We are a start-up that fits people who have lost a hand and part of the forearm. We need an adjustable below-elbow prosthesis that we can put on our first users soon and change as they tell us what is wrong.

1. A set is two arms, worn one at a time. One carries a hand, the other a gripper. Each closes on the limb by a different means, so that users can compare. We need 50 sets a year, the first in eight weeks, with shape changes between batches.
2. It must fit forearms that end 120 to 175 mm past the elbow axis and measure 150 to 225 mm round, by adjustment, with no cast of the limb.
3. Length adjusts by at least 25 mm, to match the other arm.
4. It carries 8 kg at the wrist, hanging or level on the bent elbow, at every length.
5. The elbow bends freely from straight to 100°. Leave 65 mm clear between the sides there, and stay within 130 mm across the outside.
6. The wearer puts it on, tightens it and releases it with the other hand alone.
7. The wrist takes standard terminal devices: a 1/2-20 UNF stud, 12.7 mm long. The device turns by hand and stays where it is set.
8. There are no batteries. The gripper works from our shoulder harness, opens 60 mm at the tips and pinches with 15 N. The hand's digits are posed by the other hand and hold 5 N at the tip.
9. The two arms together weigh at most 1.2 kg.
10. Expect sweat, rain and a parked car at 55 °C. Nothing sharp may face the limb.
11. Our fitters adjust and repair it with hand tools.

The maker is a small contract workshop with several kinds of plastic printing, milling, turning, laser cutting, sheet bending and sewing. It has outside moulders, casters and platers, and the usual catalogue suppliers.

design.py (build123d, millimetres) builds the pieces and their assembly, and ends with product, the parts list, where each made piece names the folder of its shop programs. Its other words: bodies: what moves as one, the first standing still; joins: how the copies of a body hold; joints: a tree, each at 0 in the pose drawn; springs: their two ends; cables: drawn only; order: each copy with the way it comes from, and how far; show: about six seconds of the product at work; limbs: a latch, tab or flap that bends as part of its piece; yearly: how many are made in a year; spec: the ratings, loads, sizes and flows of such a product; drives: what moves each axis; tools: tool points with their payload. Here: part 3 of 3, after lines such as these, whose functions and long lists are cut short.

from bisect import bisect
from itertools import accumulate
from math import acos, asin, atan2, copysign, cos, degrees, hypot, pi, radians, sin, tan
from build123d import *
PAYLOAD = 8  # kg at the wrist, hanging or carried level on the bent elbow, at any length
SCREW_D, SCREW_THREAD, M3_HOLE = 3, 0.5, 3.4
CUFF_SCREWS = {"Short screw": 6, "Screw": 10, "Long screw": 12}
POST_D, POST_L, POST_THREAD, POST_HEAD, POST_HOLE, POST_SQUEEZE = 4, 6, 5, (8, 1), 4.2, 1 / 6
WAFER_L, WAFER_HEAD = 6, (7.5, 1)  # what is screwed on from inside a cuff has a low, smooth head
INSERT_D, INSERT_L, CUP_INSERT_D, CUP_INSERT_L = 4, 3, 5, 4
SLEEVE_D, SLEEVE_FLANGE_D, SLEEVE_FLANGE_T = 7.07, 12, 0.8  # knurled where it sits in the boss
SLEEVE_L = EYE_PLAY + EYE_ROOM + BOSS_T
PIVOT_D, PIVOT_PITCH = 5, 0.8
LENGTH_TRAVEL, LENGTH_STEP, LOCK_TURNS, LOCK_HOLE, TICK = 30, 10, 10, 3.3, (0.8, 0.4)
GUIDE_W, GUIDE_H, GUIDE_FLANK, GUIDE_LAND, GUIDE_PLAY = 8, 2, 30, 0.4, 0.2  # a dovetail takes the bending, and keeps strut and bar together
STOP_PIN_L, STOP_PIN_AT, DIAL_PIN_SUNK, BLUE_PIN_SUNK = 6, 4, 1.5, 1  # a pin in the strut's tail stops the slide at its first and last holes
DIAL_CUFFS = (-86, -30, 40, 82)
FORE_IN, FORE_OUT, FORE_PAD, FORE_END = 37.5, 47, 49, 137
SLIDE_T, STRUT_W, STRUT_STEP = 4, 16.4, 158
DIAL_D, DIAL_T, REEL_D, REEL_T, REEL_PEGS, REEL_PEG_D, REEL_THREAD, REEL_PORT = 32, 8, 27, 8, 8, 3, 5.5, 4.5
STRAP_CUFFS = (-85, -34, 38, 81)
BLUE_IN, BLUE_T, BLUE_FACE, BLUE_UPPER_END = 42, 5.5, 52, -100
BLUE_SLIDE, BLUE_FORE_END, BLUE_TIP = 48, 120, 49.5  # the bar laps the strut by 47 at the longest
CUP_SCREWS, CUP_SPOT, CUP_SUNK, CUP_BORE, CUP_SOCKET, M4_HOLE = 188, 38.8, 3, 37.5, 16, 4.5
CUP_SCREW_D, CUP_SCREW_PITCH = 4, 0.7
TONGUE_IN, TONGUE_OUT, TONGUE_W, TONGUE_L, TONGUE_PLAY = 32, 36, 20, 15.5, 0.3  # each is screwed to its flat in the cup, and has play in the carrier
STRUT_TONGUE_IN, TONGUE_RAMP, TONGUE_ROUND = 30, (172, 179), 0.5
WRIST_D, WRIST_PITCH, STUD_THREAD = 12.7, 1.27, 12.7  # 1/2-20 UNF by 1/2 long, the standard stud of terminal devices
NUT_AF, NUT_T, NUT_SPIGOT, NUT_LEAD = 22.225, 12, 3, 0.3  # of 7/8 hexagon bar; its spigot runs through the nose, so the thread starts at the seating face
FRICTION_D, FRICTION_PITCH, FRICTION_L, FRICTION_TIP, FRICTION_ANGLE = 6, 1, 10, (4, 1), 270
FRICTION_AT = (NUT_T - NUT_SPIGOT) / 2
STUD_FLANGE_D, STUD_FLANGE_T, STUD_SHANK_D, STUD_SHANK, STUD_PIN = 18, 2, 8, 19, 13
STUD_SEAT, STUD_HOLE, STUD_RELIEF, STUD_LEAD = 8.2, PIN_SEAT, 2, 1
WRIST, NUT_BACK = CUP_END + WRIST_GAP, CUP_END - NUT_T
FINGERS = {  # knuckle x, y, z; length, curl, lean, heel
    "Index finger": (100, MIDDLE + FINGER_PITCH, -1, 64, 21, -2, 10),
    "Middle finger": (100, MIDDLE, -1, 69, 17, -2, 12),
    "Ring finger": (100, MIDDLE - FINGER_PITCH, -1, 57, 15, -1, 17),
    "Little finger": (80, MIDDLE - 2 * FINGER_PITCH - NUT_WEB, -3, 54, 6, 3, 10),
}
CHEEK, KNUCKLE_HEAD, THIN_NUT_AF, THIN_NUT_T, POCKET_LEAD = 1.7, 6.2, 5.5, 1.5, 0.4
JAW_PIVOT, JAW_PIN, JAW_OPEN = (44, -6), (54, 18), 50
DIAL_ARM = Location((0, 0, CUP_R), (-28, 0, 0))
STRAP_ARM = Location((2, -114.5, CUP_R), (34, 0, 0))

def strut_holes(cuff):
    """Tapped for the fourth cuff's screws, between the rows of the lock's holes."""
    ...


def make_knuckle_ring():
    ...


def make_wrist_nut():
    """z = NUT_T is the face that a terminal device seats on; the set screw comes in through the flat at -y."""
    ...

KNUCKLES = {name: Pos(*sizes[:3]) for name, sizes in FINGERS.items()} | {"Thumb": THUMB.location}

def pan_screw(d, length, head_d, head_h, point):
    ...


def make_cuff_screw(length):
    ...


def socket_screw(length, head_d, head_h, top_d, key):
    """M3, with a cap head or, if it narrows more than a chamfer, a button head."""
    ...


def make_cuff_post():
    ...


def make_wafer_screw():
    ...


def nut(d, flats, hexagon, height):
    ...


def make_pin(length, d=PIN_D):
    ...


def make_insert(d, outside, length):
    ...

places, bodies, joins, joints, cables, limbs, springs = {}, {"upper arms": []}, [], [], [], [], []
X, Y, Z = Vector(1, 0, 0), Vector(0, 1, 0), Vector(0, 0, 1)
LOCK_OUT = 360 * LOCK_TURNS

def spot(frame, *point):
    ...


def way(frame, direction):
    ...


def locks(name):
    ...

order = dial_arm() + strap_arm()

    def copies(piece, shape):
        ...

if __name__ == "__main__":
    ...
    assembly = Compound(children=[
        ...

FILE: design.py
        *copies("Screw", make_cuff_screw(CUFF_SCREWS["Screw"])),  # Screw
        *copies("Long screw", make_cuff_screw(CUFF_SCREWS["Long screw"])),  # Long screw
        *copies("Cap screw", socket_screw(CUFF_SCREWS["Short screw"], 5.5, 3, 5, 2.5)),  # Cap screw
        *copies("Cuff post", make_cuff_post()),  # Cuff post
        *copies("Wafer screw", make_wafer_screw()),  # Wafer screw
        *copies("Plate bolt", pan_screw(3, 8, 5.6, 2.4, 0.36)),  # Plate bolt
        *copies("Cup screw", pan_screw(4, 10, 8, 3.1, 0.48)),  # Cup screw
        *copies("Pivot screw", pan_screw(PIVOT_D, 8, 9.5, 3.7, 0.6)),  # Pivot screw
        *copies("Wrist nut", make_wrist_nut()),  # Wrist nut
        *copies("Insert", make_insert(4, CUP_INSERT_D, CUP_INSERT_L)),  # Insert
        *copies("Cross pin", make_pin(14)),  # Cross pin
        *copies("Stop pin", make_pin(STOP_PIN_L)),  # Stop pin
        *copies("Knuckle pin", socket_screw(25, 5.7, 1.65, 2.6, 2)),  # Knuckle pin
        *copies("Long knuckle pin", socket_screw(60, 5.5, 3, 5, 2.5)),  # Long knuckle pin
        *copies("Knuckle nut", nut(SCREW_D, THIN_NUT_AF, THIN_NUT_T, THIN_NUT_T)),  # Knuckle nut
        *copies("Knuckle ring", make_knuckle_ring()),  # Knuckle ring
    ])


def made(finish, *names, material="PETG", **words):
    return {name: {"folder": name.lower().replace(" ", "_"), "material": material, "finish": finish, **words} for name in names}


def threaded(name, grams, d, pitch, length):
    return {"bought": name, "finish": "stainless steel", "material": "stainless steel 304", "grams": grams,
            "threads": [{"male": True, "d": d, "pitch": pitch, "from": [0, 0, 0], "to": [0, 0, -length]}]}


def strut_threads(cuff, inner, outer):
    """From inside for the fourth cuff's screws, and from outside for the cup's."""
    taps = [(SCREW_D, SCREW_THREAD, x, inner, outer) for x, _ in strut_holes(cuff)] + [(CUP_SCREW_D, CUP_SCREW_PITCH, CUP_SCREWS, TONGUE_OUT, STRUT_TONGUE_IN)]
    return [{"male": False, "d": d, "pitch": pitch, "from": [x, start, 0], "to": [x, end, 0]} for d, pitch, x, start, end in taps]


BLACK, RED, BLUE = "#1b1b1c plastic", "#b3121a plastic", "#0f5aa8 plastic"
LACE_DIAL = "lace dial 32 mm, ratchet reel with pull release"

product = {
    "name": "Adjustable below-elbow prosthesis, dial and strap builds",
    "yearly": 50,
    "pieces": {
        **made(BLACK, "Upper bar", "Forearm bar", "Upper hinge plate", "Forearm hinge plate", "Anchor", "Strap block", "Carrier", "Palm", "Fixed jaw", "Moving jaw", "Fork"),
        **made(BLACK, "Cup", material="PA12"),
        **made("aluminium", "Strut", material="aluminium 6061-T6", threads=strut_threads(DIAL_CUFFS[3], FORE_IN, FORE_IN + SLIDE_T + GUIDE_H)),
        **made("aluminium", "Blue strut", material="aluminium 6061-T6", threads=strut_threads(STRAP_CUFFS[3], BLUE_IN, BLUE_SLIDE - GUIDE_H - GUIDE_PLAY)),
        **made(RED, "Red panel", "Index finger", "Middle finger", "Ring finger", "Little finger", "Thumb", "Lace guide"),
        **made(RED, "Upper dial wing", "Upper lace wing", "Forearm dial wing", "Forearm lace wing", material="fabric", flexible=True),
        **made(RED, "Upper cuff", "Elbow cuff", "Forearm cuff", material="fabric", flexible=True),
        **made(BLUE, "Blue upper bar", "Blue forearm bar", "Blue panel", "Line guide"),
        **made(BLUE, "Upper anchor wing", "Upper block wing", "Forearm anchor wing", "Forearm block wing", material="fabric", flexible=True),
        **made(BLUE, "High upper half", "Low upper half", "High forearm half", "Low forearm half", material="fabric", flexible=True),
        **made("black fabric", "Strap", "Top strap", "Top web", "Upper web", "Forearm web", material="fabric", flexible=True),
        **made("black rubber", "Tip pad", material="rubber NR"),

        **made("black rubber", "Knuckle ring", material="rubber NBR"),
        **made("black foam", "End pad", "Panel pad", material="foam"),
        **made("white plastic", "Thrust washer", material="acetal (POM)"),
        **made("brass", "Tapped sleeve", material="brass C360", threads=[{"male": False, "d": PIVOT_D, "pitch": PIVOT_PITCH, "from": [0, 0, SLEEVE_L], "to": [0, 0, -SLEEVE_FLANGE_T]}]),
        **made("brass", "Wrist nut", material="brass C360", threads=[
            {"male": False, "d": WRIST_D, "pitch": WRIST_PITCH, "from": [0, 0, NUT_T], "to": [0, 0, 0]},
            {"male": False, "d": FRICTION_D, "pitch": FRICTION_PITCH, "from": [0, -NUT_AF / 2, FRICTION_AT], "to": [0, -WRIST_D / 2, FRICTION_AT]}]),
        **made("blackened steel", "Stud", material="free-cutting steel 11SMnPb30", threads=[{"male": True, "d": WRIST_D, "pitch": WRIST_PITCH, "from": [0, 0, -STUD_FLANGE_T - STUD_RELIEF], "to": [0, 0, -STUD_FLANGE_T - STUD_THREAD]}]),
        "Reel": {"bought": LACE_DIAL, "finish": "black plastic", "material": "PA6-GF30", "grams": 6, "threads": [{"male": False, "d": 3, "pitch": 0.5, "from": [0, 0, 0], "to": [0, 0, REEL_THREAD]}]},
        "Dial": {"bought": LACE_DIAL, "finish": "#232324 plastic", "material": "PA6-GF30", "grams": 4},
        "Rubber band": {"bought": "rubber band 6 x 2, 16 flat length", "finish": "#1fa5dc rubber", "material": "rubber NR", "grams": 0.4},
        "Cord lock": {"bought": "spring cord lock, mini barrel, for two 2.2 mm shock cords", "finish": "black plastic", "material": "acetal (POM)", "grams": 0.6},
        "Friction screw": {"bought": "set screw M6x10 with nylon tip and locking patch", "finish": "blackened steel", "material": "alloy steel 42CrMo4", "grams": 1.5,
                           "threads": [{"male": True, "d": FRICTION_D, "pitch": FRICTION_PITCH, "from": [0, 0, FRICTION_TIP[1] + FRICTION_L], "to": [0, 0, FRICTION_TIP[1]]}]},
        "Cuff post": {"bought": "binding post M3, blind, knurled barrel 4 x 6, black oxide", "finish": "blackened steel", "material": "stainless steel 304", "grams": 0.55,
                      "threads": [{"male": False, "d": SCREW_D, "pitch": SCREW_THREAD, "from": [0, 0, -POST_L], "to": [0, 0, POST_THREAD - POST_L]}]},
        "Wafer screw": threaded("wafer head socket screw M3x6, black oxide, with locking patch", 0.5, SCREW_D, SCREW_THREAD, WAFER_L) | {"finish": "blackened steel"},
        **{name: threaded(f"truss head screw M3x{length}, JIS B 1111, with locking patch", round(0.38 + 0.045 * length, 2), SCREW_D, SCREW_THREAD, length) for name, length in CUFF_SCREWS.items()},
        "Pivot screw": threaded("pan head screw M5x8, with locking patch", 2.9, PIVOT_D, PIVOT_PITCH, 8),
        "Plate bolt": threaded("pan head screw M3x8, with locking patch", 0.7, SCREW_D, SCREW_THREAD, 8),
        "Rivet": {"bought": "RIVET 3x3", "finish": "aluminium", "material": "aluminium 5052-H32"},
        **{name: {"bought": size, "finish": "zinc steel"} for name, size in {
            "Cap screw": "ISO4762 M3x6", "Cup screw": "ISO7045 M4x10",
            "Knuckle pin": "ISO7380 M3x25", "Long knuckle pin": "ISO4762 M3x60",
            "Knuckle nut": "ISO4035 M3",
            "Rung": "ISO2338 4x35", "Cross pin": "ISO2338 3x14", "Stop pin": "ISO2338 3x6"}.items()},
        "Insert": {"bought": "INSERT M4x4"},
        "Cuff insert": {"bought": "INSERT M3x3"},
    },
    "bodies": bodies,
    "joins": joins,
    "joints": joints,
    # No supply, motor, sensor or board: the wearer's body drives every axis. The cables are the dials' laces, the panels' cords and the gripper's line.
    "cables": cables,
    "order": order,
    "show": [
        {"move": dict.fromkeys(locks("dial") + locks("strap"), LOCK_OUT), "seconds": 0.4},
        {"move": {"dial length": 2 * LENGTH_STEP, "strap length": 2 * LENGTH_STEP}, "seconds": 0.5},
        {"move": {**dict.fromkeys(locks("dial") + locks("strap"), 0), **{f"dial {k}": 270 for k in range(1, 5)}}, "seconds": 0.5},
        {"move": {"dial elbow": -50, "strap elbow": -32}, "seconds": 0.6},
        {"move": {"dial wrist roll": 110, "strap wrist roll": 60, "jaw": JAW_OPEN}, "seconds": 0.7},
        {"move": {**{name.lower(): 55 for name in FINGERS}, "thumb": 15, "jaw": 0}, "seconds": 0.7},
        {"move": {"dial elbow": 100}, "seconds": 0.9},
        {"move": {"dial elbow": -50}, "seconds": 0.7},
        {"move": {"strap elbow": 70}, "seconds": 0.7},
        {"move": {**{name.lower(): 0 for name in KNUCKLES}, "dial wrist roll": 0, "strap wrist roll": 0, "dial elbow": 0, "strap elbow": 0}, "seconds": 0.8},
    ],
    "drives": [],
    "limbs": limbs,
    "springs": springs,
    "tools": [{"on": stud, "at": spot(arm, WRIST, 0, 0), "payload_kg": PAYLOAD} for stud, arm in (("Stud-1", DIAL_ARM), ("Stud-2", STRAP_ARM))],
    "spec": {
        "grams": 1100,
        "mates": [["Wrist nut-1", "1/2-20"], ["Wrist nut-2", "1/2-20"]],
        "loads": [{"on": cup, "newtons": round(9.81 * PAYLOAD), "way": way(arm, direction)} for cup, arm in (("Cup-1", DIAL_ARM), ("Cup-2", STRAP_ARM)) for direction in (X, Z)],
    },
}
